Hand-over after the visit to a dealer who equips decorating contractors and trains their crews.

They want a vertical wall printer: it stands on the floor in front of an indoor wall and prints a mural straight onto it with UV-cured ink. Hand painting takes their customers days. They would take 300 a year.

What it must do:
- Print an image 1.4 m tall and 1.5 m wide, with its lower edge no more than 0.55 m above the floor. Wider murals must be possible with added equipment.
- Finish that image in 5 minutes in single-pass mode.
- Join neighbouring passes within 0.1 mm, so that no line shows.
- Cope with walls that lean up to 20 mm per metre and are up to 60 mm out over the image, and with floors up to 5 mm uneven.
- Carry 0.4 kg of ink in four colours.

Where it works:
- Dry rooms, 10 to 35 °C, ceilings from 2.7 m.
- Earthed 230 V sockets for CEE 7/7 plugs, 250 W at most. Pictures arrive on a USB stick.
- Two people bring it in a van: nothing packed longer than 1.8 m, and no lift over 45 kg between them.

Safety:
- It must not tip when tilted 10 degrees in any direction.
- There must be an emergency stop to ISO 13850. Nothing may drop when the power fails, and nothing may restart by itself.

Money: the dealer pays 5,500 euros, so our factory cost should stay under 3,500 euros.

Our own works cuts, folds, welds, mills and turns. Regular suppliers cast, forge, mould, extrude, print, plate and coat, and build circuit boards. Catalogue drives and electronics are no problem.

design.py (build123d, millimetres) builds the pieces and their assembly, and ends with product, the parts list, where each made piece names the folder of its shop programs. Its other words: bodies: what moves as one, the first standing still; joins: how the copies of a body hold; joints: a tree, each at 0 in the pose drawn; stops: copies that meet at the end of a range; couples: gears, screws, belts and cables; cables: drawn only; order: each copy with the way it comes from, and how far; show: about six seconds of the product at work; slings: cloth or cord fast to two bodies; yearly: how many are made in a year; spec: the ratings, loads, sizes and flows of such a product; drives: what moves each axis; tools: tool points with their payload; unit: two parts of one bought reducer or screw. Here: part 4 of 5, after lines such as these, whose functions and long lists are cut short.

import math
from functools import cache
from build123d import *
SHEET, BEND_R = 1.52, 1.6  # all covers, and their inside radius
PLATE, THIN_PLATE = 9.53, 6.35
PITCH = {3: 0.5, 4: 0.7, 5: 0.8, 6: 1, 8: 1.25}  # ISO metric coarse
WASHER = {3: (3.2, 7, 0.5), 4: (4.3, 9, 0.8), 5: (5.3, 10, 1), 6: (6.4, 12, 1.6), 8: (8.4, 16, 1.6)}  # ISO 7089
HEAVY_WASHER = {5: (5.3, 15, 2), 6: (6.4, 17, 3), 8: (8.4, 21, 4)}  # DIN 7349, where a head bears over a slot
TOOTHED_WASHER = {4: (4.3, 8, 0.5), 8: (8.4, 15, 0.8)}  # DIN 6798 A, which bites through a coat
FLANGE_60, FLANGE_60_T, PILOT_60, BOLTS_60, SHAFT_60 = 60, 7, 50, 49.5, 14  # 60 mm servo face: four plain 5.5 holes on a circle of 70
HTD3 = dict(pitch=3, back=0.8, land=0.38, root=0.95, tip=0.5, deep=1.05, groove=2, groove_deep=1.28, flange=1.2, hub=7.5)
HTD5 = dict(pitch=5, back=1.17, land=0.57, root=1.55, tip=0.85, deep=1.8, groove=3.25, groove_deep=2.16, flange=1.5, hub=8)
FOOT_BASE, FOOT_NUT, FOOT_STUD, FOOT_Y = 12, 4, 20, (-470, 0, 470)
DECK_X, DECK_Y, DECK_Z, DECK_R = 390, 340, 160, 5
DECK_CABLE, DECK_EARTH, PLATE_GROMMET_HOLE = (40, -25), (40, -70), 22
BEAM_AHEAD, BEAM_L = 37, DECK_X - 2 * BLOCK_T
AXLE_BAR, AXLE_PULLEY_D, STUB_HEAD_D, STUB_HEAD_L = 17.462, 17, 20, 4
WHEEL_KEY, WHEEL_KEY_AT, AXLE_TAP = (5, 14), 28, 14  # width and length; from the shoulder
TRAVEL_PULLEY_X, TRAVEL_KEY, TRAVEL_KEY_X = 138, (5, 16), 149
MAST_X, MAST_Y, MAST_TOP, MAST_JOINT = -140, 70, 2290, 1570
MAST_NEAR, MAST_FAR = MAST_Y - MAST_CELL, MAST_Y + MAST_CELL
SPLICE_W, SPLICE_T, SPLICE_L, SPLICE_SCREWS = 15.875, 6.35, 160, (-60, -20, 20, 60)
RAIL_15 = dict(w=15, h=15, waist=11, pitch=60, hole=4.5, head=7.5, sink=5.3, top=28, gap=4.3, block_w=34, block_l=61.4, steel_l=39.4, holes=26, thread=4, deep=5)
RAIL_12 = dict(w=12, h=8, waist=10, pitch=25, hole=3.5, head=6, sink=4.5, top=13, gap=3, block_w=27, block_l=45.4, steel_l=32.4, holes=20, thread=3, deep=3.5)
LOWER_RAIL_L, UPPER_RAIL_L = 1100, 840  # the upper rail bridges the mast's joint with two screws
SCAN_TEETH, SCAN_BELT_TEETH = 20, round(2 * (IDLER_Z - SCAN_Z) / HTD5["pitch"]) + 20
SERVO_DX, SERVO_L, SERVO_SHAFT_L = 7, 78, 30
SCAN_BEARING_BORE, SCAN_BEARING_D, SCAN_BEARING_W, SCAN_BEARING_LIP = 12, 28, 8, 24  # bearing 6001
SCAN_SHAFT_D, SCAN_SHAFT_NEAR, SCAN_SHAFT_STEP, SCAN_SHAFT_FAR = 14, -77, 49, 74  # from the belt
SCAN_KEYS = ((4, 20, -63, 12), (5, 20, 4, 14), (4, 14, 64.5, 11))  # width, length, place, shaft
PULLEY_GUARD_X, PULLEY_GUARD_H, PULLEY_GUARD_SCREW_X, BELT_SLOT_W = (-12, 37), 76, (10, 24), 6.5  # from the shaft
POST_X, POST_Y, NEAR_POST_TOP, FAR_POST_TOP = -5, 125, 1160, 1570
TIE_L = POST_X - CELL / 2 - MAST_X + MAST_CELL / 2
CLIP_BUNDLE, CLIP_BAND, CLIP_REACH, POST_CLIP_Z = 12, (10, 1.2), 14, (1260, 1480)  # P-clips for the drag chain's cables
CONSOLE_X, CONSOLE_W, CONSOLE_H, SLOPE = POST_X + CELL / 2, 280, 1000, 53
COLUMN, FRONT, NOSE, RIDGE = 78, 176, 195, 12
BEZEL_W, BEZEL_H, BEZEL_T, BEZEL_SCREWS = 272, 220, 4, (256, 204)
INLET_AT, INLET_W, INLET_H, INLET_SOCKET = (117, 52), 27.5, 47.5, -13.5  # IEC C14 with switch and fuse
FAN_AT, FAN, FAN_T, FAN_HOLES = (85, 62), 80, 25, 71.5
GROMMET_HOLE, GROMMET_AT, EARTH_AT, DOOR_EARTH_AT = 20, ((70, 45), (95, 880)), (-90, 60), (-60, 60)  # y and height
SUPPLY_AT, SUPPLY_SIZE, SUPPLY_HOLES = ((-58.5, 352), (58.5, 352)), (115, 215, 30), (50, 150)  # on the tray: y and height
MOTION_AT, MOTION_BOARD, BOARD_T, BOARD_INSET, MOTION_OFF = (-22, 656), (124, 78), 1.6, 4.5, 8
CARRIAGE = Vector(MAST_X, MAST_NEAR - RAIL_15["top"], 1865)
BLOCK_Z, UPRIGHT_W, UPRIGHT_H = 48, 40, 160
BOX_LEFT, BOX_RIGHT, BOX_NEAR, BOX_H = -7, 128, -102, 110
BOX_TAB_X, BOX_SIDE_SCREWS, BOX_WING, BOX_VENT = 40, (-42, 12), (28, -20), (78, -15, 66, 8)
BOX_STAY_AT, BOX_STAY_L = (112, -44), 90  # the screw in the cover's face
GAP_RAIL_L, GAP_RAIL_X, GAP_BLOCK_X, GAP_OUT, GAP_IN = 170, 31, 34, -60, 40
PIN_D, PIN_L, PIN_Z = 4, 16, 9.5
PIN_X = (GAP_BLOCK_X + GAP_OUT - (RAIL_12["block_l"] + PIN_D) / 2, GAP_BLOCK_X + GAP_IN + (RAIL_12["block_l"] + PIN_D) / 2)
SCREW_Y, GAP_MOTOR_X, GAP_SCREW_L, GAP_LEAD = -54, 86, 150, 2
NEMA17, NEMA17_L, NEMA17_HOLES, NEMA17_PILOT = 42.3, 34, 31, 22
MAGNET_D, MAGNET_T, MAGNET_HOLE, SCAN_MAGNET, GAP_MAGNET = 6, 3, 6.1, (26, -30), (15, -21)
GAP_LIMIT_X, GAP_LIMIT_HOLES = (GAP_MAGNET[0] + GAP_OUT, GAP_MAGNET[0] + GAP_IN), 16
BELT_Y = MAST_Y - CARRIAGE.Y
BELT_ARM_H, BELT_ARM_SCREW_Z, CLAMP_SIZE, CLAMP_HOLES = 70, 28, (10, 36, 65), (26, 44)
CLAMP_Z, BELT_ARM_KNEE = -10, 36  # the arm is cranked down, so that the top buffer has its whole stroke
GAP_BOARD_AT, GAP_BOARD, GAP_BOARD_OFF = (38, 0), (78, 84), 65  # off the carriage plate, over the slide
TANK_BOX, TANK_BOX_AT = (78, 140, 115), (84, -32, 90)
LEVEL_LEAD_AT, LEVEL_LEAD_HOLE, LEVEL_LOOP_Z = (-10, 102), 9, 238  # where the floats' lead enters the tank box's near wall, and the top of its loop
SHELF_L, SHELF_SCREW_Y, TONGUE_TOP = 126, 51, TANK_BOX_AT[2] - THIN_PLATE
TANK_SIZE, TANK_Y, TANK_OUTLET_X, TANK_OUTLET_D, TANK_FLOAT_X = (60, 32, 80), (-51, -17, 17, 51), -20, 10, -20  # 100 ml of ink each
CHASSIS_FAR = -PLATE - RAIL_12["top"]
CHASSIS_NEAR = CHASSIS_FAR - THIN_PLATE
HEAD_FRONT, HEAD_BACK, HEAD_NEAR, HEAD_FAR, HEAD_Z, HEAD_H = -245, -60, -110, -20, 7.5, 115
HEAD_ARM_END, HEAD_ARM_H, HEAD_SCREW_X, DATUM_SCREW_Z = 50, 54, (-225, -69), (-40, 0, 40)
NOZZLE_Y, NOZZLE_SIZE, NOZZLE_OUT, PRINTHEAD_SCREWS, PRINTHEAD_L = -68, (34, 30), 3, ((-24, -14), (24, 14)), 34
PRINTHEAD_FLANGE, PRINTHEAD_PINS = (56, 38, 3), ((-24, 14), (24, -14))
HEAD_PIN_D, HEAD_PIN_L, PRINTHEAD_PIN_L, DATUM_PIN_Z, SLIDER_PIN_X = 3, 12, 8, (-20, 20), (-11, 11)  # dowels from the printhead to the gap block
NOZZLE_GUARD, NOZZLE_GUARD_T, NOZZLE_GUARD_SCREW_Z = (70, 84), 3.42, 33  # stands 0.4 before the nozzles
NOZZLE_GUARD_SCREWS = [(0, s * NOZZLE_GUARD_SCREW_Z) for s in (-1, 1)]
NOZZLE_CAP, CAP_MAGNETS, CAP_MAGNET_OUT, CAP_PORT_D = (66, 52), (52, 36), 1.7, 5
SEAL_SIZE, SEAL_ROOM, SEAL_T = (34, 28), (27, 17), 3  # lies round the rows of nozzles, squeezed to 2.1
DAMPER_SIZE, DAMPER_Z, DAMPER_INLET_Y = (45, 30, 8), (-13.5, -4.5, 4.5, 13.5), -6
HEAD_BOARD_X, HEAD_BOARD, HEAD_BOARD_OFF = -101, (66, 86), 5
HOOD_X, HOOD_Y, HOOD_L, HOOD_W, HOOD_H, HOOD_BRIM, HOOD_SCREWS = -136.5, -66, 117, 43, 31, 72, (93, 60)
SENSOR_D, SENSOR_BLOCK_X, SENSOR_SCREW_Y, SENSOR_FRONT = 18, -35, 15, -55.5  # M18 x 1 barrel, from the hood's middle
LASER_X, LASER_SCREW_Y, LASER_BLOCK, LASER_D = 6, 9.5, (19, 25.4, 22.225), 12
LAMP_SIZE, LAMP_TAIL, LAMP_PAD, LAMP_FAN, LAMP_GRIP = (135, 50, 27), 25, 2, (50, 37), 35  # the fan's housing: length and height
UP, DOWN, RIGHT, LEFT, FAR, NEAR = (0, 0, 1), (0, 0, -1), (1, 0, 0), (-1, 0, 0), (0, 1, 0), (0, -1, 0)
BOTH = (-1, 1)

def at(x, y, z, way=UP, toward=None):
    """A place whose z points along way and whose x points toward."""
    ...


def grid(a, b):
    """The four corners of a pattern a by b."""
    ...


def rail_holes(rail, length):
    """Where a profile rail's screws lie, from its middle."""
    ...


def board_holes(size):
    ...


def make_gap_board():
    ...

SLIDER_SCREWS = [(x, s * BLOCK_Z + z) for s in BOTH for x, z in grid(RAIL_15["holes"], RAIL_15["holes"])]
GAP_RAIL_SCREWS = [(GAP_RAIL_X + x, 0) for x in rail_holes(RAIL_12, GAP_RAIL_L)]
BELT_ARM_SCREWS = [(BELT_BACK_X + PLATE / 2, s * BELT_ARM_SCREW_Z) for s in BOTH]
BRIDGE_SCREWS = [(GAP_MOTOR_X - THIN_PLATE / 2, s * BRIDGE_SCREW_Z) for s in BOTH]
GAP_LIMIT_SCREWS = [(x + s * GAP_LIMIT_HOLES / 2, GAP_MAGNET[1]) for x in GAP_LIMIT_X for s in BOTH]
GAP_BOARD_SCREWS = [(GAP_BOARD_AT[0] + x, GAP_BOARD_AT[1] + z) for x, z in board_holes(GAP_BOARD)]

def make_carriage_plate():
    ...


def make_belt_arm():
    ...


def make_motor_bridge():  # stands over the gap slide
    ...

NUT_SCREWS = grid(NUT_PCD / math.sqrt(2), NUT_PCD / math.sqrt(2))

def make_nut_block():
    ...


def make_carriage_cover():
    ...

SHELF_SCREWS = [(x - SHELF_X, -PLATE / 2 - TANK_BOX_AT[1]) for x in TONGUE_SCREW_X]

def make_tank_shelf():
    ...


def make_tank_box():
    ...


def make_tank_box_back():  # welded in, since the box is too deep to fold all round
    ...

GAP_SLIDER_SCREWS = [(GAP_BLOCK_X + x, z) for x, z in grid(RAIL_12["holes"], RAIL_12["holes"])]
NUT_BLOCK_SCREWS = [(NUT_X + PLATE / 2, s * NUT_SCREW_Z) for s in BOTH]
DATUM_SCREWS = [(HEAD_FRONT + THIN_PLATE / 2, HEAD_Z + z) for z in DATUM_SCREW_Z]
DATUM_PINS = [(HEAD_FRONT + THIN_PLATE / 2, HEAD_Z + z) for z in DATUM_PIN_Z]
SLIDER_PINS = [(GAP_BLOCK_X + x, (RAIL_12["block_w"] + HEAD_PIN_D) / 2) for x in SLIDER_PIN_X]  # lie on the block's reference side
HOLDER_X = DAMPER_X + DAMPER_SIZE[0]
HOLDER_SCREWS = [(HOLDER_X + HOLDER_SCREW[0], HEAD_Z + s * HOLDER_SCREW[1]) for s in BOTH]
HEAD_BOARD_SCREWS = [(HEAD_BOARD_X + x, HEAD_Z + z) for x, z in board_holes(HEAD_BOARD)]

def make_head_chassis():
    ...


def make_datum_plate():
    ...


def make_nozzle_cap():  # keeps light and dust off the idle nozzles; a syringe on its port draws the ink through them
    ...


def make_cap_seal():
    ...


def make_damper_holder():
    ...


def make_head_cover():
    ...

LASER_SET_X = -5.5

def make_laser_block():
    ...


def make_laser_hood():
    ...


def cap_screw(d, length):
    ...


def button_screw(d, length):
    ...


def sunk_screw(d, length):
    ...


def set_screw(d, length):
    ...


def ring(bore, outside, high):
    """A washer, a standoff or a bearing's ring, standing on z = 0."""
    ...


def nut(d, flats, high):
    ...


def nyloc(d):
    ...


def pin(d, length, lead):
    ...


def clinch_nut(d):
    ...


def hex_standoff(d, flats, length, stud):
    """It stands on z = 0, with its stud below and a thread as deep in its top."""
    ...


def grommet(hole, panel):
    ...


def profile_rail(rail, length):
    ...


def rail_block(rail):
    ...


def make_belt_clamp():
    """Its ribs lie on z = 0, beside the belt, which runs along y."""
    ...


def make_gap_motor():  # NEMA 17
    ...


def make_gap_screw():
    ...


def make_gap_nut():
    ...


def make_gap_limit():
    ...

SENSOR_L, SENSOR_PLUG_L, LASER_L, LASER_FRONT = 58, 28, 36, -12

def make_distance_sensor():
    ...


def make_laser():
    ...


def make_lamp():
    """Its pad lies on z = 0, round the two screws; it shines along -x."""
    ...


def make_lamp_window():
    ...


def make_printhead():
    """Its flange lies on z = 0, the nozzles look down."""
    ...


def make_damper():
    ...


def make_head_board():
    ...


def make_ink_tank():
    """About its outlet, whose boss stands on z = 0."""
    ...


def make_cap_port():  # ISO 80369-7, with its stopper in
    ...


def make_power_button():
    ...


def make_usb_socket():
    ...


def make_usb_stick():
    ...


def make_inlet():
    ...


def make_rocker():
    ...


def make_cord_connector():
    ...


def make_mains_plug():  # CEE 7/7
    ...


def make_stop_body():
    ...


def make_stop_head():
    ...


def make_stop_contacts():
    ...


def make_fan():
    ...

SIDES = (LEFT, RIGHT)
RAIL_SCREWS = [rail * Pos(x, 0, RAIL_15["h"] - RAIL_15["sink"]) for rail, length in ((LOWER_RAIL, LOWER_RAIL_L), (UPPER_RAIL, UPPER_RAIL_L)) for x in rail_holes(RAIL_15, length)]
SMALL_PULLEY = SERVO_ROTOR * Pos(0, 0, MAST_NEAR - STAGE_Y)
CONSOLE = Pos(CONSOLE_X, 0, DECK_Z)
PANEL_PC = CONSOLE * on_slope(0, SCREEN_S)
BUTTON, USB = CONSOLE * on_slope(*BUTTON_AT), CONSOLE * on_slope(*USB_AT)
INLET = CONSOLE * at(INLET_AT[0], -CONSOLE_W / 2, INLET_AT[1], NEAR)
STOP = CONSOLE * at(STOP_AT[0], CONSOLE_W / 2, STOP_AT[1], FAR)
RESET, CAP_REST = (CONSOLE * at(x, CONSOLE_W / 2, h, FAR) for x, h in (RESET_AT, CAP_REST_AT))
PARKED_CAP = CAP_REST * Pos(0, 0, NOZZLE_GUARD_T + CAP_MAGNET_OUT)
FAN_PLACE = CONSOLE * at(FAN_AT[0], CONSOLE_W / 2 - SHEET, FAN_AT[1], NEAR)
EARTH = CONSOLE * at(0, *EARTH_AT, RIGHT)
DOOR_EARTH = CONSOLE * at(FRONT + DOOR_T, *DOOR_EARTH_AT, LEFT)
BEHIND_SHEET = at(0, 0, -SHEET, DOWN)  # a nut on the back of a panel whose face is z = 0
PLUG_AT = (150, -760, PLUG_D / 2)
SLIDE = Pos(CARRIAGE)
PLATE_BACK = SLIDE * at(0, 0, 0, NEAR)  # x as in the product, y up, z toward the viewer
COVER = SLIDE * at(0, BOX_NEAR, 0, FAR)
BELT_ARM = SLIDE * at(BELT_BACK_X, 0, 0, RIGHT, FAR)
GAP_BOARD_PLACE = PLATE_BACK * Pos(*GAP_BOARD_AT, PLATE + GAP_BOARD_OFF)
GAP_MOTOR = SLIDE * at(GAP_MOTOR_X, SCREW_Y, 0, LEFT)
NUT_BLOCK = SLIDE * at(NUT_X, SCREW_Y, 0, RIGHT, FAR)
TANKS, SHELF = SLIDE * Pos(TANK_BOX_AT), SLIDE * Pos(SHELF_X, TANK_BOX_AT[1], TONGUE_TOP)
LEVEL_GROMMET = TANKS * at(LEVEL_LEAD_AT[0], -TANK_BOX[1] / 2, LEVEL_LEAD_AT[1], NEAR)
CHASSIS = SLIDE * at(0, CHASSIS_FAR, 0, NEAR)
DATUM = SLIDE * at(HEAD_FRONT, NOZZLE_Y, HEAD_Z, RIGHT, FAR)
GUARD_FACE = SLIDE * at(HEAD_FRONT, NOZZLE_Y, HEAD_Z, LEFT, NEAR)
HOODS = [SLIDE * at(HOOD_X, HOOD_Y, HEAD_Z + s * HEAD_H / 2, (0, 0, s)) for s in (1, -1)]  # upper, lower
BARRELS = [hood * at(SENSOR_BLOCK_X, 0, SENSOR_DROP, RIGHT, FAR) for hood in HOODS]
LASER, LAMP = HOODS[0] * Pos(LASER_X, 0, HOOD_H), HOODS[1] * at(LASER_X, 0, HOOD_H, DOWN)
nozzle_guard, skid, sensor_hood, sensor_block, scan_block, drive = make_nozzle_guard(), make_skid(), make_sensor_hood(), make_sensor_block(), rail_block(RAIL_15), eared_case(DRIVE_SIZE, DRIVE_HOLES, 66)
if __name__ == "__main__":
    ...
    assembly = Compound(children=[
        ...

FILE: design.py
        *[PANEL_PC * Pos(x, y, BEZEL_T) * button_screw(3, 8) for x, y in grid(*BEZEL_SCREWS)],  # Bezel screw
        BUTTON * make_power_button(),  # Power button-1
        RESET * make_power_button(),  # Reset button-1
        *[place * BEHIND_SHEET * nut(16, 18, 3) for place in (BUTTON, RESET)],  # Button nut
        USB * make_usb_socket(),  # USB socket-1
        USB * BEHIND_SHEET * nut(19, 22, 3),  # USB nut-1
        USB * make_usb_stick(),  # USB stick-1
        INLET * make_inlet(),  # Inlet-1
        INLET * make_rocker(),  # Rocker-1
        INLET * Pos(0, INLET_SOCKET, 0) * make_cord_connector(),  # Cord connector-1
        at(*PLUG_AT, FAR) * make_mains_plug(),  # Mains plug-1
        STOP * make_stop_body(),  # Stop button-1
        STOP * make_stop_head(),  # Stop head-1
        STOP * BEHIND_SHEET * ring(22, 29, 6),  # Stop nut-1
        STOP * make_stop_contacts(),  # Stop contacts-1
        FAN_PLACE * make_fan(),  # Fan-1
        *[FAN_PLACE * Pos(x, y) * BEHIND_SHEET * button_screw(4, 35) for x, y in grid(FAN_HOLES, FAN_HOLES)],  # Fan screw
        *[FAN_PLACE * Pos(x, y, FAN_T) * nyloc(4) for x, y in grid(FAN_HOLES, FAN_HOLES)],  # Fan nut
        *[CONSOLE * at(0, y, h, LEFT) * grommet(GROMMET_HOLE, SHEET) for y, h in GROMMET_AT],  # Grommet
        *[place * pin(4, 12, 0.2) for place in (EARTH, DOOR_EARTH)],  # Earth stud
        *[place * ring(*TOOTHED_WASHER[4]) for place in (EARTH * Pos(0, 0, SHEET), DOOR_EARTH * Pos(0, 0, SHEET), Pos(*DECK_EARTH, DECK_Z))],  # Earth washer
        *[place * Pos(0, 0, SHEET + TOOTHED_WASHER[4][2]) * nut(4, 7, 3.2) for place in (EARTH, DOOR_EARTH)],  # Earth nut
        Pos(*DECK_EARTH, DECK_Z + TOOTHED_WASHER[4][2]) * button_screw(4, 8),  # Earth screw-1
        CAP_REST * nozzle_guard,  # Cap rest-1
        *[CAP_REST * Pos(x, y) * BEHIND_SHEET * clinch_nut(3) for x, y in NOZZLE_GUARD_SCREWS],  # Cap rest nut
        *[CAP_REST * Pos(x, y, NOZZLE_GUARD_T) * sunk_screw(3, 8) for x, y in NOZZLE_GUARD_SCREWS],  # Cap rest screw
        PARKED_CAP * make_nozzle_cap(),  # Nozzle cap-1
        PARKED_CAP * Pos(0, 0, -SEAL_T) * make_cap_seal(),  # Cap seal-1
        *[PARKED_CAP * Pos(x, y, -CAP_MAGNET_OUT) * pin(MAGNET_D, MAGNET_T, 0.15) for x, y in grid(*CAP_MAGNETS)],  # Cap magnet
        PARKED_CAP * Pos(0, 0, THIN_PLATE) * make_cap_port(),  # Cap port-1

        *[at(MAST_X, MAST_NEAR, CARRIAGE.Z + s * BLOCK_Z, NEAR, UP) * scan_block for s in BOTH],  # Scan block
        PLATE_BACK * make_carriage_plate(),  # Carriage plate-1
        *[PLATE_BACK * Pos(x, z, PLATE) * sunk_screw(4, 14) for x, z in SLIDER_SCREWS],  # Carriage screw
        BELT_ARM * make_belt_arm(),  # Belt arm-1
        *[PLATE_BACK * Pos(x, z, PLATE) * sunk_screw(5, 20) for x, z in BELT_ARM_SCREWS],  # Belt arm screw
        BELT_ARM * Pos(BELT_Y, CLAMP_Z, 0) * make_belt_clamp(),  # Belt clamp-1
        *[BELT_ARM * Pos(BELT_Y + y, CLAMP_Z + z, PLATE) * cap_screw(4, 16) for y, z in grid(*CLAMP_HOLES)],  # Clamp screw
        *[place * pin(MAGNET_D, MAGNET_T, 0.15) for place in (PLATE_BACK * Pos(SCAN_MAGNET), CHASSIS * Pos(GAP_MAGNET))],  # Magnet
        PLATE_BACK * Pos(GAP_RAIL_X, 0, PLATE) * profile_rail(RAIL_12, GAP_RAIL_L),  # Gap rail-1
        *[PLATE_BACK * Pos(x, z, PLATE + RAIL_12["h"] - RAIL_12["sink"]) * cap_screw(3, 10) for x, z in GAP_RAIL_SCREWS],  # Gap rail screw
        *[PLATE_BACK * Pos(x, PIN_Z) * pin(PIN_D, PIN_L, 0.4) for x in PIN_X],  # Stop pin
        *[PLATE_BACK * Pos(x, GAP_MAGNET[1], PLATE) * make_gap_limit() for x in GAP_LIMIT_X],  # Gap limit
        *[PLATE_BACK * Pos(x, z, PLATE + 6) * button_screw(3, 12) for x, z in GAP_LIMIT_SCREWS],  # Gap limit screw
        SLIDE * at(GAP_MOTOR_X - THIN_PLATE, SCREW_Y, 0, RIGHT, FAR) * make_motor_bridge(),  # Motor bridge-1
        *[SLIDE * at(x, 0, z, FAR) * cap_screw(3, 16) for x, z in BRIDGE_SCREWS],  # Bridge screw
        GAP_MOTOR * make_gap_motor(),  # Gap motor-1
        GAP_MOTOR * make_gap_screw(),  # Gap screw-1
        *[GAP_MOTOR * Pos(x, y, THIN_PLATE) * cap_screw(3, 10) for x, y in grid(NEMA17_HOLES, NEMA17_HOLES)],  # Gap motor screw
        COVER * make_carriage_cover(),  # Carriage cover-1
        *[SLIDE * place * button_screw(3, 8) for place in (*(at(BOX_TAB_X, -PLATE / 2, s * BOX_H / 2, (0, 0, s)) for s in BOTH), *(at(BOX_RIGHT, -PLATE / 2, z, RIGHT) for z in BOX_SIDE_SCREWS))],  # Cover screw
        PLATE_BACK * Pos(*BOX_STAY_AT, PLATE) * ring(*WASHER[4]),  # Stay washer-1
        PLATE_BACK * Pos(*BOX_STAY_AT, PLATE + WASHER[4][2]) * hex_standoff(4, 7, BOX_STAY_L, 8),  # Cover stay-1
        SLIDE * at(BOX_STAY_AT[0], BOX_NEAR, BOX_STAY_AT[1], NEAR) * button_screw(4, 8),  # Stay screw-1
        GAP_BOARD_PLACE * make_gap_board(),  # Gap board-1
        *[PLATE_BACK * Pos(x, z, PLATE) * hex_standoff(3, 5.5, GAP_BOARD_OFF, 6) for x, z in GAP_BOARD_SCREWS],  # Gap standoff
        *[GAP_BOARD_PLACE * Pos(x, y, BOARD_T) * button_screw(3, 6) for x, y in board_holes(GAP_BOARD)],  # Gap board screw
        SHELF * make_tank_shelf(),  # Tank shelf-1
        *[SHELF * Pos(x, y, THIN_PLATE) * sunk_screw(4, 16) for x, y in SHELF_SCREWS],  # Shelf screw
        TANKS * make_tank_box(),  # Tank box-1
        TANKS * at(-TANK_BOX[0] / 2, 0, 0, RIGHT, FAR) * make_tank_box_back(),  # Tank box back-1
        *[SHELF * Pos(0, s * SHELF_SCREW_Y, THIN_PLATE + SHEET) * button_screw(4, 8) for s in BOTH],  # Tank box screw
        *[TANKS * Pos(TANK_OUTLET_X, y, SHEET) * make_ink_tank() for y in TANK_Y],  # Ink tank
        *[TANKS * at(TANK_OUTLET_X, y, 0, DOWN, FAR) * nut(TANK_OUTLET_D, 13, 3) for y in TANK_Y],  # Tank nut
        LEVEL_GROMMET * grommet(LEVEL_LEAD_HOLE, SHEET),  # Lead grommet-1

        PLATE_BACK * Pos(GAP_BLOCK_X, 0, PLATE) * rail_block(RAIL_12),  # Gap block-1
        CHASSIS * make_head_chassis(),  # Head chassis-1
        *[CHASSIS * Pos(x, z, THIN_PLATE) * ring(*WASHER[3]) for x, z in GAP_SLIDER_SCREWS],  # Chassis washer
        *[CHASSIS * Pos(x, z, THIN_PLATE + WASHER[3][2]) * button_screw(3, 10) for x, z in GAP_SLIDER_SCREWS],  # Chassis screw
        *[CHASSIS * Pos(x, z, THIN_PLATE - HEAD_PIN_L) * pin(HEAD_PIN_D, HEAD_PIN_L, 0.3) for x, z in SLIDER_PINS],  # Slider dowel
        NUT_BLOCK * make_nut_block(),  # Nut block-1
        *[CHASSIS * at(x, z, 0, DOWN) * sunk_screw(4, 16) for x, z in NUT_BLOCK_SCREWS],  # Nut block screw
        NUT_BLOCK * Pos(0, 0, PLATE) * make_gap_nut(),  # Gap nut-1
        *[NUT_BLOCK * Pos(y, z, PLATE + 3.5) * cap_screw(3, 10) for y, z in NUT_SCREWS],  # Gap nut screw
        DATUM * make_datum_plate(),  # Datum plate-1
        *[CHASSIS * at(x, z, 0, DOWN) * button_screw(3, 12) for x, z in DATUM_SCREWS],  # Datum screw
        *[CHASSIS * Pos(x, z, THIN_PLATE - HEAD_PIN_L / 2) * pin(HEAD_PIN_D, HEAD_PIN_L, 0.3) for x, z in DATUM_PINS],  # Datum dowel
        *[DATUM * Pos(y, z, THIN_PLATE + PRINTHEAD_FLANGE[2] - PRINTHEAD_PIN_L) * pin(HEAD_PIN_D, PRINTHEAD_PIN_L, 0.3) for y, z in PRINTHEAD_PINS],  # Printhead dowel
        GUARD_FACE * nozzle_guard,  # Nozzle guard-1
        *[GUARD_FACE * Pos(y, z, NOZZLE_GUARD_T) * sunk_screw(3, 8) for y, z in NOZZLE_GUARD_SCREWS],  # Nozzle guard screw
        DATUM * Pos(0, 0, THIN_PLATE) * make_printhead(),  # Printhead-1
        *[DATUM * Pos(y, z, THIN_PLATE + PRINTHEAD_FLANGE[2]) * cap_screw(3, 8) for y, z in PRINTHEAD_SCREWS],  # Printhead screw
        *[DATUM * Pos(0, z, THIN_PLATE + PRINTHEAD_L) * make_damper() for z in DAMPER_Z],  # Damper
        SLIDE * Pos(HOLDER_X, CHASSIS_NEAR, HEAD_Z) * make_damper_holder(),  # Damper holder-1
        *[CHASSIS * Pos(x, z, THIN_PLATE + SHEET) * button_screw(3, 6) for x, z in HOLDER_SCREWS],  # Holder screw
        CHASSIS * Pos(HEAD_BOARD_X, HEAD_Z, THIN_PLATE) * make_head_board(),  # Head board-1
        *[CHASSIS * Pos(x, z, THIN_PLATE + HEAD_BOARD_OFF + BOARD_T) * button_screw(3, 12) for x, z in HEAD_BOARD_SCREWS],  # Head board screw
        SLIDE * Pos(HEAD_FRONT, HEAD_NEAR, HEAD_Z) * make_head_cover(),  # Head cover-1
        *[SLIDE * at(x, CHASSIS_FAR - THIN_PLATE / 2, HEAD_Z + s * HEAD_H / 2, (0, 0, s)) * button_screw(3, 8) for s in BOTH for x in HEAD_SCREW_X],  # Head screw
        *[hood * sensor_hood for hood in HOODS],  # Sensor hood
        *[hood * Pos(x, y) * BEHIND_SHEET * clinch_nut(3) for hood in HOODS for x, y in grid(*HOOD_SCREWS)],  # Hood nut
        *[hood * Pos(x, y, SHEET) * button_screw(3, 6) for hood in HOODS for x, y in grid(*HOOD_SCREWS)],  # Hood screw
        *[barrel * Pos(0, 0, -THIN_PLATE / 2) * sensor_block for barrel in BARRELS],  # Sensor block
        *[hood * Pos(SENSOR_BLOCK_X, s * SENSOR_SCREW_Y, HOOD_H) * button_screw(3, 8) for hood in HOODS for s in BOTH],  # Sensor block screw
        *[barrel * Pos(0, 0, SENSOR_FRONT - SENSOR_BLOCK_X) * make_distance_sensor() for barrel in BARRELS],  # Distance sensor
        *[barrel * at(0, 0, s * THIN_PLATE / 2, (0, 0, s)) * nut(SENSOR_D, 24, 4) for barrel in BARRELS for s in BOTH],  # Sensor nut
        *[hood * Pos(LASER_X, s * LASER_SCREW_Y, HOOD_H) * BEHIND_SHEET * clinch_nut(3) for hood in HOODS for s in BOTH],  # Roof nut
        LASER * make_laser_block(),  # Laser block-1
        LASER * at(LASER_FRONT, 0, LASER_BLOCK[2] / 2, RIGHT) * make_laser(),  # Laser-1
        LASER * at(LASER_SET_X, -LASER_D / 2 - 6, LASER_BLOCK[2] / 2, NEAR) * set_screw(3, 6),  # Laser set screw-1
        LASER * make_laser_hood(),  # Laser hood-1
        *[LASER * Pos(0, s * LASER_SCREW_Y, LASER_BLOCK[2] + SHEET) * button_screw(3, 30) for s in BOTH],  # Laser screw
        LAMP * make_lamp(),  # UV lamp-1
        LAMP * make_lamp_window(),  # Lamp LED window-1
        *[LAMP * at(0, s * LASER_SCREW_Y, -LAMP_GRIP, DOWN) * cap_screw(3, 40) for s in BOTH],  # Lamp screw
    ])


# ================================================================ the product
def made(name, material, finish, **more):
    return {name: {"folder": name.lower().replace(" ", "_"), "material": material, "finish": finish, **more}}


def bought(name, spec, material, finish, grams, **more):
    return {name: {"bought": spec, "material": material, "finish": finish, "grams": grams, **more}}


def thread(d, start, end, male=False, pitch=None):
    return {"male": male, "d": d, "pitch": pitch or PITCH[d], "from": list(start), "to": list(end)}


def tapped(d, places, top, depth):
    return [thread(d, (x, y, top), (x, y, top - depth)) for x, y in places]


def hub_thread(form, d, bore, hub_d):
    return [thread(d, (0, bore / 2, form["hub"] / 2), (0, hub_d / 2, form["hub"] / 2))]


def every(name, count):
    return [f"{name}-{k + 1}" for k in range(count)]


def pick(name, *numbers):
    return [f"{name}-{k}" for k in numbers]


def put(way, travel, *copies):
    return {"put": [c for item in copies for c in ([item] if isinstance(item, str) else item)], "from": list(way), "travel": travel}


def first(*copies):
    return {"put": put(UP, 0, *copies)["put"]}


def group(name, way, travel, *steps):
    """Built aside, then put in as one."""
    return [{"group": name, "steps": list(steps)}, put(way, travel, "@" + name)]


def members(steps):
    return [c for step in steps for c in (members(step["steps"]) if "group" in step else step["put"]) if c[0] != "@"]


EXTRUDED, PLATE_ALLOY, SHEET_ALLOY, SHAFT_STEEL, BAR_STEEL = "aluminium 6063-T6", "aluminium 6061-T6", "aluminium 5052-H32", "steel C45", "mild steel S235"
GUARD_STEEL = "stainless steel 430"  # magnetic
SILVER, BLACK, NAVY, BLUE, RED = "aluminium", "black paint", "#16246e paint", "#1c5cc8 paint", "#8e1c28"
TRAVEL_UNIT = "closed-loop stepper motor NEMA 23, 48 V 4 A, 1.2 N m, with planetary gearbox 10:1, 60 flange, shaft 14"
SERVO_UNIT = "servo motor 48 V 200 W, 0.64 N m, 3000 rpm, 17-bit encoder, 60 flange, shaft 14"
GAP_UNIT = "lead screw stepper motor 17 x 34, 24 V 1.3 A, Tr8 x 2, 150 long"
BRAKE_UNIT = "spring-applied brake 4 N m, 24 V 20 W, bore 11, 87 x 42.3, flange"
SCAN_GUIDE = f"profile rail and carriage 15, standard, {UPPER_RAIL_L} long, two carriages, 11.4 kN"
GAP_GUIDE = f"profile rail and carriage miniature 12, long, {GAP_RAIL_L} long, 3.72 kN"
WHEEL_BEARING = "double-row ball bearing 3202-2RS, 15 x 35 x 15.9"
IDLER_UNIT = "toothed idler HTD 5M, 20 teeth, 15 mm belt, on two ball bearings, bore 8"
PC_UNIT = "panel computer with 12 inch touch screen, 24 V 20 W"
INLET_UNIT = "snap-in IEC C14 inlet with two-pole switch and 3.15 A fuse"
STOP_UNIT = "latching mushroom emergency stop switch, 22 mm, 2 NC, 3 A"
BUTTON_UNIT, USB_UNIT = "stainless momentary push button M16, 3 A", "USB type A panel socket, M19"
SENSOR_UNIT = "ultrasonic distance sensor M18 x 1, 24 V, 30 to 300 mm, 0-10 V, with M12 plug"
LAMP_UNIT = "UV LED curing lamp 395 nm, 24 V 40 W, with heat sink and fan"
TANK_UNIT = "ink tank 100 ml, opaque, with vented cap, M10 outlet and 5 V level float"

# The set screws of pulleys, splices and idler, and the wheel screws, go in with thread locker.
STANDARD = {
    "ISO4762 M3x8": ["Printhead screw"], "ISO4762 M3x10": ["Gap rail screw", "Gap motor screw", "Gap nut screw"], "ISO4762 M3x16": ["Bridge screw"], "ISO4762 M3x40": ["Lamp screw"],
    "ISO4762 M4x16": ["Rail screw", "Clamp screw"], "ISO4762 M4x20": ["Limit screw"], "ISO4762 M4x50": ["Brake screw"],
    "ISO4762 M5x10": ["Console screw"], "ISO4762 M5x20": ["Bracket screw", "Plate foot screw", "Stop plate screw"], "ISO4762 M5x25": ["Gearbox screw", "Servo screw"],
    "ISO4762 M6x12": ["Wheel screw"], "ISO4762 M6x16": ["Plate screw"], "ISO4762 M6x120": ["Arm screw"], "ISO4762 M8x30": ["Column screw"],
    "ISO7380 M3x6": ["Motion screw", "Gap board screw", "Holder screw", "Hood screw"], "ISO7380 M3x8": ["Bezel screw", "Cover screw", "Head screw", "Sensor block screw"],
    "ISO7380 M3x10": ["Chassis screw"], "ISO7380 M3x12": ["Gap limit screw", "Datum screw", "Head board screw"], "ISO7380 M3x30": ["Laser screw"],
    "ISO7380 M4x5": ["Supply screw"], "ISO7380 M4x8": ["Guard screw", "Pulley guard screw", "Tray screw", "Unit screw", "Earth screw", "Tank box screw", "Stay screw"],
    "ISO7380 M4x10": ["Chain screw", "Door screw", "Clip screw"], "ISO7380 M4x14": ["Travel guard screw"], "ISO7380 M4x35": ["Fan screw"],
    "ISO7380 M6x20": ["End block screw"], "ISO7380 M6x40": ["Tie screw", "Post screw"], "ISO7380 M6x45": ["Hanger screw"], "ISO7380 M8x50": ["Tie end screw"], "ISO7380 M8x55": ["Idler bolt"], "ISO7380 M8x60": ["Sleeper screw"],
    "ISO10642 M3x8": ["Nozzle guard screw", "Cap rest screw"], "ISO10642 M4x14": ["Carriage screw"], "ISO10642 M4x16": ["Nut block screw", "Shelf screw"], "ISO10642 M5x20": ["Cheek screw", "Belt arm screw"], "ISO10642 M6x20": ["Block screw"],
    "ISO10642 M8x20": ["Skid screw"], "ISO10642 M8x30": ["Cap screw"], "ISO10642 M8x50": ["Beam screw"],
    "ISO4026 M3x6": ["Laser set screw"], "ISO4026 M4x6": ["Stage screw"], "ISO4026 M5x6": ["Pulley screw"], "ISO4026 M5x20": ["Tension screw"], "ISO4026 M6x10": ["Splice screw"], "ISO4026 M6x16": ["Lock screw"],
    "ISO4032 M4": ["Earth nut"], "ISO4035 M8": ["Foot nut"], "ISO10511 M4": ["Fan nut"], "ISO7040 M5": ["Gearbox nut", "Servo nut"], "ISO7040 M8": ["Idler nut"],
    "ISO7089 M3": ["Chassis washer"], "ISO7089 M4": ["Stay washer"], "ISO7089 M5": ["Servo washer"], "ISO7089 M8": ["Idler washer"],
    "ISO2338 3x8": ["Printhead dowel"], "ISO2338 3x12": ["Datum dowel", "Slider dowel"], "ISO2338 4x16": ["Stop pin"], "ISO2338 8x16": ["Plate dowel"], "ISO2338 8x40": ["Mast dowel"], "ISO2338 12x100": ["Track pin"],
    "MAGNET 6x3": ["Magnet", "Cap magnet"], "MAGNET 6x8": ["Track magnet"], "BEARING 6001": ["Scan bearing outer", "Scan bearing inner"], "STUD M4x12": ["Earth stud"],
    "CLINCH M3": ["Bezel nut", "Hood nut", "Roof nut", "Cap rest nut"], "CLINCH M4": ["Unit nut", "Travel guard nut"], "CLINCH M6": ["Post nut"],
    "STANDOFF M3x8": ["Motion standoff"], "STANDOFF M4x10": ["Tray standoff"], "STANDOFF M4x20": ["Door standoff"],
}

PIECES = {}
for names, material, finish in (
    (["Track rail", "Sleeper", "Beam", "Lower mast", "Upper mast", "Near post", "Far post", "Arm", "Tie"], EXTRUDED, SILVER),
    (["End block", "Deck", "Skid", "Hanger", "Travel bracket", "Rear plate", "Stop plate", "Cap", "Carriage plate", "Belt arm", "Motor bridge", "Nut block", "Tank shelf", "Head chassis", "Datum plate", "Sensor block", "Laser block"], PLATE_ALLOY, SILVER),
    (["Bearing block", "Front plate", "Cheek"], PLATE_ALLOY, "black anodised"),
    (["Wheel hub"], PLATE_ALLOY, RED + " anodised"),
    (["Tyre"], "TPU", RED + " plastic"),
    (["Drive axle", "Stub axle", "Scan shaft"], SHAFT_STEEL, "blackened steel"),
    (["Splice bar", "Lower nut strip", "Upper nut strip"], BAR_STEEL, "zinc steel"),
    (["Console back", "Console top", "Near side", "Far side"], SHEET_ALLOY, NAVY),
    (["Carriage cover", "Head cover", "Sensor hood", "Laser hood"], SHEET_ALLOY, BLUE),
    (["Tank box", "Tank box back"], SHEET_ALLOY, "#5f7fc0 paint"), (["Door"], SHEET_ALLOY, "white paint"), (["Belt guard"], SHEET_ALLOY, BLACK), (["Tray", "Damper holder", "Travel guard", "Pulley guard"], SHEET_ALLOY, SILVER),
    (["Motion board", "Gap board"], "FR4", "green plastic"),
    (["Nozzle guard"], GUARD_STEEL, "stainless steel"), (["Nozzle cap"], PLATE_ALLOY, SILVER), (["Cap seal"], "foam", "black rubber"),
):
    for name in names:
        PIECES |= made(name, material, finish)
PIECES["Cap rest"] = PIECES["Nozzle guard"].copy()  # the same frame, where the cap waits while the printer works
PIECES |= {name: {"bought": spec} for spec, names in STANDARD.items() for name in names}
for entry in (
    bought("Levelling foot", f"levelling foot, fixed base M8 x {FOOT_STUD}, base 25, 100 kg", "zinc steel", "black plastic", 13, threads=[thread(8, (0, 0, 0), (0, 0, FOOT_STUD), True)]),
    *(bought(name, f"hammer nut for profile 30, slot 8, M{d}, steel", "mild steel", "zinc steel", 3.2, threads=tapped(d, [(0, 0)], 1.6, 5.8)) for name, d in (("Hanger nut", 6), ("Slot nut", 4))),
    bought("Mast nut", "T-slot nut with leaf spring for profile 40, slot 8, M6, steel", "mild steel", "zinc steel", 13, threads=tapped(6, [(0, 0)], 1.2, 7.6)),
    *(bought(name, f"male-female hexagon standoff M{d} x {length} + {stud}, brass", "brass", "nickel", grams, threads=[thread(d, (0, 0, 0), (0, 0, -stud), True), *tapped(d, [(0, 0)], length, stud + 1)])
      for name, d, length, stud, grams in (("Gap standoff", 3, GAP_BOARD_OFF, 6, 14), ("Cover stay", 4, BOX_STAY_L, 8, 32))),
    bought("Wave washer", "wave spring washer for bearing 6001, 27.6 x 23 x 0.3, 40 N", "spring steel", "blackened spring steel", 0.4, flexible=True),
    bought("Cable clip", "nylon cable clamp for a 12 mm bundle, one M4 screw", "PA6", "black plastic", 1),
    bought("Wheel bearing outer", WHEEL_BEARING, "bearing steel", "ground steel", 44), bought("Wheel bearing inner", WHEEL_BEARING, "bearing steel", "ground steel", 22),
    bought("Circlip", "bore circlip DIN 472 35 x 1.5, groove 37 x 1.6", "spring steel", "blackened spring steel", 3.3, flexible=True),
    *(bought(name, f"heavy washer DIN 7349 M{d}, {HEAVY_WASHER[d][1]} x {HEAVY_WASHER[d][2]}, zinc steel", "mild steel", "zinc steel", grams)
      for name, d, grams in (("Bracket washer", 5, 2.4), ("Tie washer", 6, 4.6), ("Post washer", 6, 4.6), ("Tie end washer", 8, 9.1))),
    *(bought(name, f"toothed lock washer DIN 6798 A M{d}, zinc steel", "spring steel", "zinc steel", grams) for name, d, grams in (("Earth washer", 4, 0.14), ("Column washer", 8, 0.75))),
    bought("Wheel washer", "large or penny washer ISO7093 M6, 18 x 1.6, zinc steel", "mild steel", "zinc steel", 2.8),
    *(bought(name, f"DIN 6885 A key {w}x{w}x{length}", SHAFT_STEEL, "steel", round(w * w * length * 0.0074, 1))
      for name, (w, length, *_) in (("Wheel key", WHEEL_KEY), ("Travel key", TRAVEL_KEY), *zip(("Stage key", "Scan key", "Brake key"), SCAN_KEYS))),
    bought("Travel gearbox", TRAVEL_UNIT, "steel", "aluminium", 620), bought("Travel output", TRAVEL_UNIT, "steel", "steel", 280),
    bought("Travel motor", TRAVEL_UNIT, "laminated steel", BLACK, 680), bought("Travel rotor", TRAVEL_UNIT, "steel", "steel", 190),
    bought("Axle pulley", "timing pulley HTD 5M, 24 teeth, 15 mm belt, bore 17, keyway", "aluminium 6061", SILVER, 52, threads=hub_thread(HTD5, 5, AXLE_PULLEY_D, 29)),
    bought("Gearbox pulley", "timing pulley HTD 5M, 24 teeth, 15 mm belt, bore 14, keyway", "aluminium 6061", SILVER, 56, threads=hub_thread(HTD5, 5, SHAFT_60, 27)),
    bought("Scan pulley", "timing pulley HTD 5M, 20 teeth, 15 mm belt, bore 14, keyway", "aluminium 6061", SILVER, 37, threads=hub_thread(HTD5, 5, SCAN_SHAFT_D, 26)),
    bought("Big pulley", "timing pulley HTD 3M, 72 teeth, 15 mm belt, bore 12, keyway", "aluminium 6061", SILVER, 190, threads=hub_thread(HTD3, 4, SCAN_BEARING_BORE, 28)),
    bought("Servo pulley", "timing pulley HTD 3M, 24 teeth, 15 mm belt, bore 14", "aluminium 6061", SILVER, 19, threads=hub_thread(HTD3, 4, SHAFT_60, 26)),
    bought("Idler", IDLER_UNIT, "aluminium 6061", SILVER, 40), bought("Idler sleeve", IDLER_UNIT, "bearing steel", "ground steel", 11),
    bought("Travel belt", "timing belt round-tooth 5 mm, 15 wide, endless, 300 long, 60 teeth", "rubber", "black rubber", 15, flexible=True),
    bought("Stage belt", "timing belt round-tooth 3 mm, 15 wide, endless, 318 long, 106 teeth", "rubber", "black rubber", 11, flexible=True),
    bought("Scan belt", f"timing belt round-tooth 5 mm, 15 wide, steel cords, {SCAN_BELT_TEETH * HTD5['pitch']} long, both ends in the clamp", "rubber", "black rubber", 250, flexible=True),
    bought("Belt clamp", "toothed clamp plate for HTD 5M belt, 15 wide", "aluminium 6061", SILVER, 54, threads=tapped(4, grid(*CLAMP_HOLES), 0, CLAMP_SIZE[0])),
    bought("Lower rail", f"profile rail 15, butt-jointed, {LOWER_RAIL_L} long", "bearing steel", "ground steel", 1595), bought("Upper rail", SCAN_GUIDE, "bearing steel", "ground steel", 1218),
    bought("Scan block", SCAN_GUIDE, "bearing steel", "ground steel", 180, threads=tapped(4, grid(RAIL_15["holes"], RAIL_15["holes"]), RAIL_15["top"], RAIL_15["deep"])),
    bought("Gap rail", GAP_GUIDE, "bearing steel", "ground steel", 110),
    bought("Gap block", GAP_GUIDE, "bearing steel", "ground steel", 54, threads=tapped(3, grid(RAIL_12["holes"], RAIL_12["holes"]), RAIL_12["top"], RAIL_12["deep"])),
    bought("End cap", "end cap for profile 30 x 30", "PA6", "black plastic", 3),
    bought("Servo", SERVO_UNIT, "laminated steel", BLACK, 720), bought("Servo rotor", SERVO_UNIT, "steel", "steel", 220),
    bought("Brake", BRAKE_UNIT, "mild steel", "zinc steel", 1083), bought("Brake disc", BRAKE_UNIT, "steel hub, aluminium disc with linings", "black linings", 80),
    bought("Buffer", "rubber buffer 15 x 15 M4, stud 10 mm", "rubber", "black rubber", 6, threads=[thread(4, (0, 0, 0), (0, 0, -10), True)]),
    *(bought(name, "magnetic limit sensor 24 V, NC, for slot 8", "PA6", "black plastic", 16) for name in ("Scan limit", "Travel limit")),
    bought("Gap limit", "magnetic limit sensor 24 V, NC, flat, 23 x 12 x 6", "PA6", "black plastic", 4),
    bought("Drag chain", "drag chain 15 x 33, least radius 38, 1.4 m, with end brackets and strain-relief combs", "PA6", "black plastic", 620),
    bought("Gap motor", GAP_UNIT, "laminated steel", BLACK, 214, threads=tapped(3, grid(NEMA17_HOLES, NEMA17_HOLES), 0, 4.5)),
    bought("Gap screw", GAP_UNIT, "stainless steel 304", "rolled steel", 58, threads=[thread(8, (0, 0, 3), (0, 0, GAP_SCREW_L), True, GAP_LEAD)]),
    bought("Gap nut", GAP_UNIT, "brass", "brass", 14, threads=[thread(8, (0, 0, 3.5), (0, 0, -11.5), pitch=GAP_LEAD)]),
    bought("Drive supply", "switch-mode supply in a vented case, 230 V to 48 V 7.3 A, 350 W, 14.6 A for 5 s", "aluminium", SILVER, 760, threads=tapped(4, grid(*SUPPLY_HOLES), 4, 4)),
    bought("Control supply", "switch-mode supply in a vented case, 230 V to 24 V 8.8 A, 200 W", "aluminium", SILVER, 660, threads=tapped(4, grid(*SUPPLY_HOLES), 4, 4)),
    bought("Stepper driver", "closed-loop stepper driver 48 V, 5.6 A peak, step and direction", "aluminium", BLACK, 280),
    bought("Servo driver", "servo driver 48 V, 6 A, 18 A peak, step and direction, two overtravel inputs, brake and encoder outputs, brake chopper", "aluminium", BLACK, 320),
    bought("Braking resistor", "braking resistor 10 ohm, 50 W, 500 W for 5 s, in an aluminium case", "aluminium", SILVER, 60),
    bought("Contactor", "contactor 9 A, 20 A at 48 V DC, 3 NO and 1 auxiliary NO, coil 24 V 2 W", "PA6", "grey plastic", 220), bought("Mains filter", "mains filter 250 V 6 A", "steel", "zinc steel", 90),
    bought("Panel PC", PC_UNIT, "aluminium", BLACK, 1500), bought("Screen", PC_UNIT, "glass", "#b8c4e8 plastic", 250),
    *(bought(name, BUTTON_UNIT, "stainless steel 304", "stainless steel", 16, threads=[thread(16, (0, 0, 0), (0, 0, -15), True, 1)]) for name in ("Power button", "Reset button")),
    bought("Button nut", BUTTON_UNIT, "nickel brass", "nickel", 2.4, threads=[thread(16, (0, 0, 0), (0, 0, 3), pitch=1)]),
    bought("USB socket", USB_UNIT, "PA6", "black plastic", 9, threads=[thread(19, (0, 0, 0), (0, 0, -14), True, 1)]),
    bought("USB nut", USB_UNIT, "PA6", "black plastic", 1, threads=[thread(19, (0, 0, 0), (0, 0, 3), pitch=1)]),
    bought("USB stick", "USB memory stick, type A", "ABS", "black plastic", 8),
    bought("Inlet", INLET_UNIT, "PA6", "black plastic", 27), bought("Rocker", INLET_UNIT, "PC", "red plastic", 1.5),
    bought("Cord connector", "IEC C13 connector, 10 A, moulded on the cord", "PVC", "black plastic", 30),
    bought("Mains plug", "earthed mains plug CEE 7/7, 10 A, moulded on the cord", "PVC", "black plastic", 45),
    bought("Stop button", STOP_UNIT, "PA6", "yellow plastic", 14, threads=[thread(22, (0, 0, 0), (0, 0, -13), True, 1.5)]), bought("Stop head", STOP_UNIT, "PA6", "red plastic", 14),
    bought("Stop nut", STOP_UNIT, "PA6", "grey plastic", 4, threads=[thread(22, (0, 0, 0), (0, 0, 6), pitch=1.5)]), bought("Stop contacts", STOP_UNIT, "PA6", "grey plastic", 28),
    bought("Fan", "axial fan 80 x 80 x 25, 24 V 2.4 W, 64 m3/h", "PBT", "black plastic", 74),
    bought("Grommet", "rubber grommet for a 20 mm hole, 20 x 15, 1.5 mm panel", "rubber", "black rubber", 1.9, flexible=True),
    bought("Plate grommet", "rubber grommet for a 22 mm hole, bore 17, 9.5 mm plate", "rubber", "black rubber", 2.9, flexible=True),
    bought("Lead grommet", "rubber grommet for a 9 mm hole, bore 4, 1.5 mm panel", "rubber", "black rubber", 0.5, flexible=True),
    bought("Cap port", "female luer lock fitting M5, with stopper", "PP", "black plastic", 1, threads=[thread(CAP_PORT_D, (0, 0, 0), (0, 0, -5), True)]),
    bought("Ink tank", TANK_UNIT, "PP", "black plastic", 48, threads=[thread(TANK_OUTLET_D, (0, 0, 0), (0, 0, -8), True, 1)]),
    bought("Tank nut", TANK_UNIT, "PP", "black plastic", 1, threads=[thread(TANK_OUTLET_D, (0, 0, 0), (0, 0, 3), pitch=1)]),
    bought("Printhead", "piezo inkjet printhead for UV ink, 1440 nozzles, 4 channels", "PPS", "dark grey plastic", 90),
    bought("Damper", "ink damper for UV ink, opaque, with a self-sealing valve that opens as the head draws", "PP", "black plastic", 8),
    bought("Head board", "printhead driver board 24 V 2 A, on four spacers", "FR4", "green paint", 55),
    bought("Distance sensor", SENSOR_UNIT, "nickel brass", "nickel", 55, threads=[thread(SENSOR_D, (0, 0, 0), (0, 0, SENSOR_L), True, 1)]),
    bought("Sensor nut", SENSOR_UNIT, "nickel brass", "nickel", 7, threads=[thread(SENSOR_D, (0, 0, 0), (0, 0, 4), pitch=1)]),
    bought("Laser", "red line laser module 650 nm, 5 V 1 mW, 12 x 36", "brass", "brass", 14),
    bought("UV lamp", LAMP_UNIT, "aluminium", BLACK, 290), bought("Lamp LED window", LAMP_UNIT, "glass", "#c060ff plastic", 9),
):
    PIECES |= entry

# ---------------------------------------------------------------- order of assembly
def track_steps(k):
    """One section: its sleepers, rails and feet."""
    steps = [first(pick("Sleeper", 2 * k + 1, 2 * k + 2))]
    for n, way in enumerate(SIDES, 2 * k):
        steps += [put(way, 30, pick("Track rail", n + 1)), put(way, 70, every("Sleeper screw", 4 * n + 4)[-4:]),
                  *(step for foot in range(3 * n + 1, 3 * n + 4) for step in group(f"foot {foot}", DOWN, 30, first(pick("Levelling foot", foot)), put(UP, 30, pick("Foot nut", foot))))]
    return steps


def end_steps(n, way):
    """The two blocks at one end of the track; the one at the wall has the magnet."""
    return [*group(f"end block {n}", way, 20, first(pick("End block", 2 * n - 1)), put(way, 15, pick("Track magnet", n))), put(way, 20, pick("End block", 2 * n)), put(way, 25, every("End block screw", 4 * n)[-4:])]


def slid_in(name, n, screw, nut, face, way, travel):
    """A piece whose screw is started in its slot nut first; the three slide along the slot together."""
    return group(f"{name} {n}".lower(), way, travel, first(pick(name, n)), put(face, 25, screw), put([-c for c in face], 10, pick("Slot nut", nut)))


def rail_steps(rail, strip, screws, travel):
    """A rail, with its screws started in the strip, slides down the mast's slot."""
    return group(rail.lower(), UP, travel, first(rail + "-1"), put(FAR, 10, strip + "-1"), put(NEAR, 25, screws))


def bearing_steps(n):
    """A block with its bearing between two circlips."""
    out, inward = SIDES[(n - 1) % 2], SIDES[n % 2]
    return [first(pick("Bearing block", n)), put(inward, 10, pick("Circlip", n)), put(out, 25, pick("Wheel bearing outer", n), pick("Wheel bearing inner", n)), put(out, 10, pick("Circlip", n + 4))]


def wheel_steps(n):
    out = SIDES[(n - 1) % 2]
    return [put(UP, 6, pick("Wheel key", n)), *group(f"wheel {n}", out, 40, first(pick("Wheel hub", n)), {"put": pick("Tyre", n), "in_place": "poured"}),  # injected round the hub
            put(out, 30, pick("Wheel washer", n)), put(out, 40, pick("Wheel screw", n))]


def hood_steps(n, way):
    """A hood with its distance sensor."""
    inward = (0, 0, -way[2])
    return [first(pick("Sensor hood", n)), put(inward, 8, pick("Roof nut", 2 * n - 1, 2 * n)),
            *group(f"sensor {n}", inward, 30, first(pick("Distance sensor", n)), put(LEFT, 35, pick("Sensor nut", 2 * n)), put(LEFT, 30, pick("Sensor block", n)), put(LEFT, 25, pick("Sensor nut", 2 * n - 1))),
            put(way, 12, pick("Sensor block screw", 2 * n - 1, 2 * n))]


def through_door(last, before, *copies):
    """Two moves inside the console, from the open door."""
    return {"put": list(copies), "path": [list(last), list(before), [FRONT, 0, 0]]}


OFF_SLOPE = (round(math.sin(math.radians(SLOPE)), 4), 0, round(math.cos(math.radians(SLOPE)), 4))
UNDER_SLOPE = tuple(-c for c in OFF_SLOPE)
LOWER_SCREWS = len(rail_holes(RAIL_15, LOWER_RAIL_L))

TRACK_STEPS = [
    *track_steps(0), put(FAR, 60, every("Track pin", 2)), put(LEFT, 20, "Lock screw-1"), put(RIGHT, 20, "Lock screw-2"),
    *group("far section", FAR, 60, *track_steps(1)), put(LEFT, 20, "Lock screw-3"), put(RIGHT, 20, "Lock screw-4"), *end_steps(1, NEAR), *end_steps(2, FAR),
]
FRAME_STEPS = [
    first("Deck-1"), put(UP, 15, "Plate grommet-1"),
    *group("lower mast", UP, 30, first("Lower mast-1"), put(UP, MAST_JOINT, every("Mast nut", 6)), *rail_steps("Lower rail", "Lower nut strip", every("Rail screw", LOWER_SCREWS), MAST_JOINT),  # built lying on the bench
           *slid_in("Scan limit", 1, "Limit screw-1", 1, RIGHT, UP, MAST_JOINT), put(UP, 30, every("Mast dowel", 2)),
           put(UP, SPLICE_L, every("Splice bar", 3)), put(LEFT, 15, pick("Splice screw", 1, 2, 5, 6)), put(RIGHT, 15, pick("Splice screw", 9, 10))),
    put(UP, 30, "Near post-1", "Far post-1"), put(DOWN, 10, every("Column washer", 4)), put(DOWN, 35, every("Column screw", 4)),
    *(step for n in (1, 2) for step in slid_in("Cable clip", n, f"Clip screw-{n}", 6 + n, NEAR, UP, FAR_POST_TOP - POST_CLIP_Z[0] + 20)),
    put(FAR, 40, every("Tie", 2)), put(LEFT, TIE_L, pick("Slot nut", 3, 4)), put(RIGHT, 10, every("Tie end washer", 2)), put(RIGHT, 55, every("Tie end screw", 2)), put(FAR, 10, every("Tie washer", 2)), put(FAR, 45, every("Tie screw", 2)),
    put(UP, 12, pick("End cap", 1, 2)), put(LEFT, 12, pick("End cap", 3, 4)),
    put(UP, SPLICE_L, "Upper mast-1"), put(LEFT, 15, pick("Splice screw", 3, 4, 7, 8)), put(RIGHT, 15, pick("Splice screw", 11, 12)),
    *rail_steps("Upper rail", "Upper nut strip", every("Rail screw", len(RAIL_SCREWS))[LOWER_SCREWS:], UPPER_RAIL_L + 20),  # tightened while a block stands over the butt
    *slid_in("Scan limit", 2, "Limit screw-2", 2, RIGHT, UP, 200), put(UP, 520, every("Scan block", 2)),
    *group("top", UP, 80, first("Cap-1"), put(DOWN, 15, every("Cheek", 2), "Buffer-2"), put(UP, 25, every("Cheek screw", 4)), put(DOWN, 50, "Idler-1", "Idler sleeve-1"),
           put(NEAR, 10, "Idler washer-1"), put(NEAR, 60, "Idler bolt-1"), put(FAR, 15, "Idler washer-2"), put(FAR, 15, "Idler nut-1"), put(DOWN, 25, every("Tension screw", 2))),
    put(UP, 35, every("Cap screw", 2)),
]
SCAN_DRIVE_STEPS = [
    *group("front plate", NEAR, 110, first("Front plate-1"), put(FAR, 20, "Plate dowel-1"), put(UP, 15, "Stop plate-1"), put(UP, 25, every("Stop plate screw", 2), "Buffer-1"),
           put(FAR, 40, "Servo-1", "Servo rotor-1"), put(FAR, SERVO_L + 25, every("Servo screw", 4)), put(NEAR, 10, every("Servo washer", 4)), put(NEAR, 12, every("Servo nut", 4))),
    put(NEAR, 20, pick("Plate screw", 1, 2)), put(DOWN, 25, pick("Plate foot screw", 1, 2)),
    *group("scan shaft", FAR, 120, first("Scan shaft-1"), put(UP, 6, "Scan key-1"), put(FAR, 90, "Scan pulley-1"), put(LEFT, 15, "Pulley screw-3"),
           put(NEAR, 45, "Scan bearing outer-1", "Scan bearing inner-1"), put(FAR, 45, "Scan bearing outer-2", "Scan bearing inner-2")),  # pressed on by their inner rings; the outer rings slide into the plates
    *group("rear plate", FAR, 40, first("Rear plate-1"), put(NEAR, 20, "Plate dowel-2"), put(NEAR, 12, "Wave washer-1")),
    put(FAR, 20, pick("Plate screw", 3, 4)), put(DOWN, 25, pick("Plate foot screw", 3, 4)),
    put(UP, 5, "Brake key-1", "Stage key-1"), put(FAR, 30, "Brake-1", "Brake disc-1"), put(FAR, 55, every("Brake screw", 3)),
    put(NEAR, 35, "Big pulley-1", "Servo pulley-1"), put(LEFT, 15, "Stage screw-1"), put(SMALL_PULLEY.y_axis.direction, 15, "Stage screw-2"),
    {"put": ["Stage belt-1"], "in_place": "wound"},  # an endless belt, which goes on together with its pulleys
    put(NEAR, 70, "Belt guard-1"), put(LEFT, 12, "Guard screw-1"), put(RIGHT, 12, "Guard screw-2"), put(UP, 12, "Guard screw-3"),
]
UNDERCARRIAGE_STEPS = [
    *group("near axles", DOWN, 30, first("Beam-1"), put(LEFT, BEAM_L, pick("Hanger nut", 1, 3)), *slid_in("Travel limit", 1, "Limit screw-3", 5, DOWN, LEFT, 30),
           *group("block 1", LEFT, 20, *bearing_steps(1), put(RIGHT, 45, "Stub axle-1")), *group("block 2", RIGHT, 20, *bearing_steps(2), put(LEFT, 45, "Stub axle-2")),
           put(LEFT, 10, "Skid-1"), put(LEFT, 55, "Beam screw-1", "Skid screw-1"), put(RIGHT, 10, "Skid-2"), put(RIGHT, 55, "Beam screw-2", "Skid screw-2"), put(UP, 10, "Hanger-1")),
    *group("far axle", DOWN, 30, first("Drive axle-1"), put(UP, 6, "Travel key-1"), put(RIGHT, 80, "Axle pulley-1"), put(NEAR, 15, "Pulley screw-1"),
           *group("block 3", LEFT, 45, *bearing_steps(3)), *group("far beam", FAR, 60, first("Beam-2"), put(RIGHT, BEAM_L, pick("Hanger nut", 2, 4)), *slid_in("Travel limit", 2, "Limit screw-4", 6, DOWN, LEFT, 30)),
           put(LEFT, 10, "Skid-3"), put(LEFT, 55, "Beam screw-3", "Skid screw-3"), put(UP, 10, "Hanger-2")),
    put(UP, 25, every("Block screw", 6)), put(UP, 55, every("Hanger screw", 4)),
    *group("travel drive", DOWN, 90, first("Travel bracket-1"), put(LEFT, 45, "Travel gearbox-1", "Travel output-1", "Travel motor-1", "Travel rotor-1"), put(RIGHT, 30, every("Gearbox screw", 4)),
           *({"put": pick("Gearbox nut", n, n + 1), "path": [[-10, 0, 0], [0, 0, 20 * s]]} for n, s in zip((1, 3), BOTH)),
           put(UP, 6, "Travel key-2"), put(RIGHT, 35, "Gearbox pulley-1"), put(NEAR, 15, "Pulley screw-2")),
    {"put": ["Travel belt-1"], "in_place": "wound"},  # an endless belt, slipped over the axle's free end
    *group("block 4", RIGHT, 45, *bearing_steps(4)), put(RIGHT, 10, "Skid-4"), put(RIGHT, 55, "Beam screw-4", "Skid screw-4"), put(UP, 25, pick("Block screw", 7, 8)),
    put(UP, 10, every("Bracket washer", 2)), put(UP, 25, every("Bracket screw", 2)),
    *group("travel guard", DOWN, 90, first("Travel guard-1"), put(DOWN, 8, every("Travel guard nut", 2))), put(UP, 20, every("Travel guard screw", 2)),
    *(step for n in (1, 2, 3, 4) for step in wheel_steps(n)),
]
HEAD_STEPS = [
    first("Head chassis-1"), put(FAR, 8, "Magnet-2", every("Slider dowel", 2)), put(NEAR, 10, "Nut block-1"), put(FAR, 20, every("Nut block screw", 2)), put(RIGHT, 15, "Gap nut-1"), put(RIGHT, 15, every("Gap nut screw", 4)),
    *group("printhead", NEAR, 20, first("Datum plate-1"), put(FAR, 15, every("Datum dowel", 2)), put(RIGHT, 10, every("Printhead dowel", 2)), put(LEFT, 10, "Nozzle guard-1"), put(LEFT, 12, every("Nozzle guard screw", 2)),
           put(RIGHT, 15, "Printhead-1"), put(RIGHT, 45, every("Printhead screw", 2))), put(FAR, 15, every("Datum screw", 3)),
    put(RIGHT, 12, every("Damper", 4)), put(RIGHT, 12, "Damper holder-1"), put(NEAR, 10, every("Holder screw", 2)), put(NEAR, 15, "Head board-1"), put(NEAR, 15, every("Head board screw", 4)),
    *group("head cover", NEAR, 100, first("Head cover-1"), put(DOWN, 8, every("Hood nut", 4)), put(UP, 8, every("Hood nut", 8)[4:]),
           *group("upper hood", UP, 20, *hood_steps(1, UP)), put(UP, 10, every("Hood screw", 4)),
           *group("lower hood", DOWN, 20, *hood_steps(2, DOWN)), put(DOWN, 10, every("Hood screw", 8)[4:])),
    put(DOWN, 12, pick("Head screw", 1, 2)), put(UP, 12, pick("Head screw", 3, 4)),
    *group("laser", UP, 15, first("Laser block-1"), put(RIGHT, 30, "Laser-1"), put(NEAR, 10, "Laser set screw-1")), put(UP, 30, "Laser hood-1"), put(UP, 35, every("Laser screw", 2)),
    put(DOWN, 15, "UV lamp-1", "Lamp LED window-1"), put(DOWN, 45, every("Lamp screw", 2)),
]
CARRIAGE_STEPS = [
    *group("carriage plate", NEAR, 100, first("Carriage plate-1"), put(FAR, 15, "Magnet-1", "Belt arm-1", "Plate grommet-2"), put(NEAR, 25, every("Belt arm screw", 2)), put(NEAR, 15, "Gap rail-1"),
           put(NEAR, 15, every("Gap rail screw", len(GAP_RAIL_SCREWS))), put(RIGHT, 120, "Gap block-1"), put(NEAR, 20, every("Stop pin", 2), every("Gap limit", 2)), put(NEAR, 15, every("Gap limit screw", 4))),
    put(NEAR, 20, every("Carriage screw", 8)), {"put": ["Scan belt-1"], "in_place": "wound"}, {"put": ["Belt clamp-1"], "path": [[-6, 0, 0], [0, 60, 0]]}, put(RIGHT, 20, every("Clamp screw", 4)),
    {"put": ["Pulley guard-1"], "path": [[0, 0, PULLEY_GUARD_H], [0, 100, 0]]}, put(UP, 12, every("Pulley guard screw", 2)),
    *group("head", NEAR, 40, *HEAD_STEPS), put(NEAR, 10, every("Chassis washer", 4)), put(NEAR, 15, every("Chassis screw", 4)),
    *group("gap drive", RIGHT, 100, first("Motor bridge-1"), put(RIGHT, GAP_SCREW_L, "Gap motor-1", "Gap screw-1"), put(LEFT, 15, every("Gap motor screw", 4))), put(FAR, 20, every("Bridge screw", 2)),
    {"put": ["Drag chain-1"], "in_place": "wound"},  # hung in a loop between its two ends
    put(NEAR, 15, pick("Chain screw", 1, 2)), put(FAR, 15, pick("Chain screw", 3, 4)),
    put(NEAR, 10, every("Gap standoff", 4), "Stay washer-1"), put(NEAR, 15, "Cover stay-1"), put(NEAR, 15, "Gap board-1"), put(NEAR, 10, every("Gap board screw", 4)),  # all leads are plugged in before the cover goes on
    put(NEAR, 140, "Carriage cover-1"), put(NEAR, 12, "Stay screw-1"),
    put(DOWN, 12, "Cover screw-1"), put(UP, 12, "Cover screw-2"), put(RIGHT, 12, pick("Cover screw", 3, 4)),
    put(UP, 10, "Tank shelf-1"), put(UP, 20, every("Shelf screw", 2)),
    *group("tank box", UP, 20, first("Tank box-1"), put(LEFT, 10, "Tank box back-1"), put(NEAR, 10, "Lead grommet-1")), put(UP, 15, every("Tank box screw", 2)), put(UP, 135, every("Ink tank", 4)), put(DOWN, 20, every("Tank nut", 4)),
]
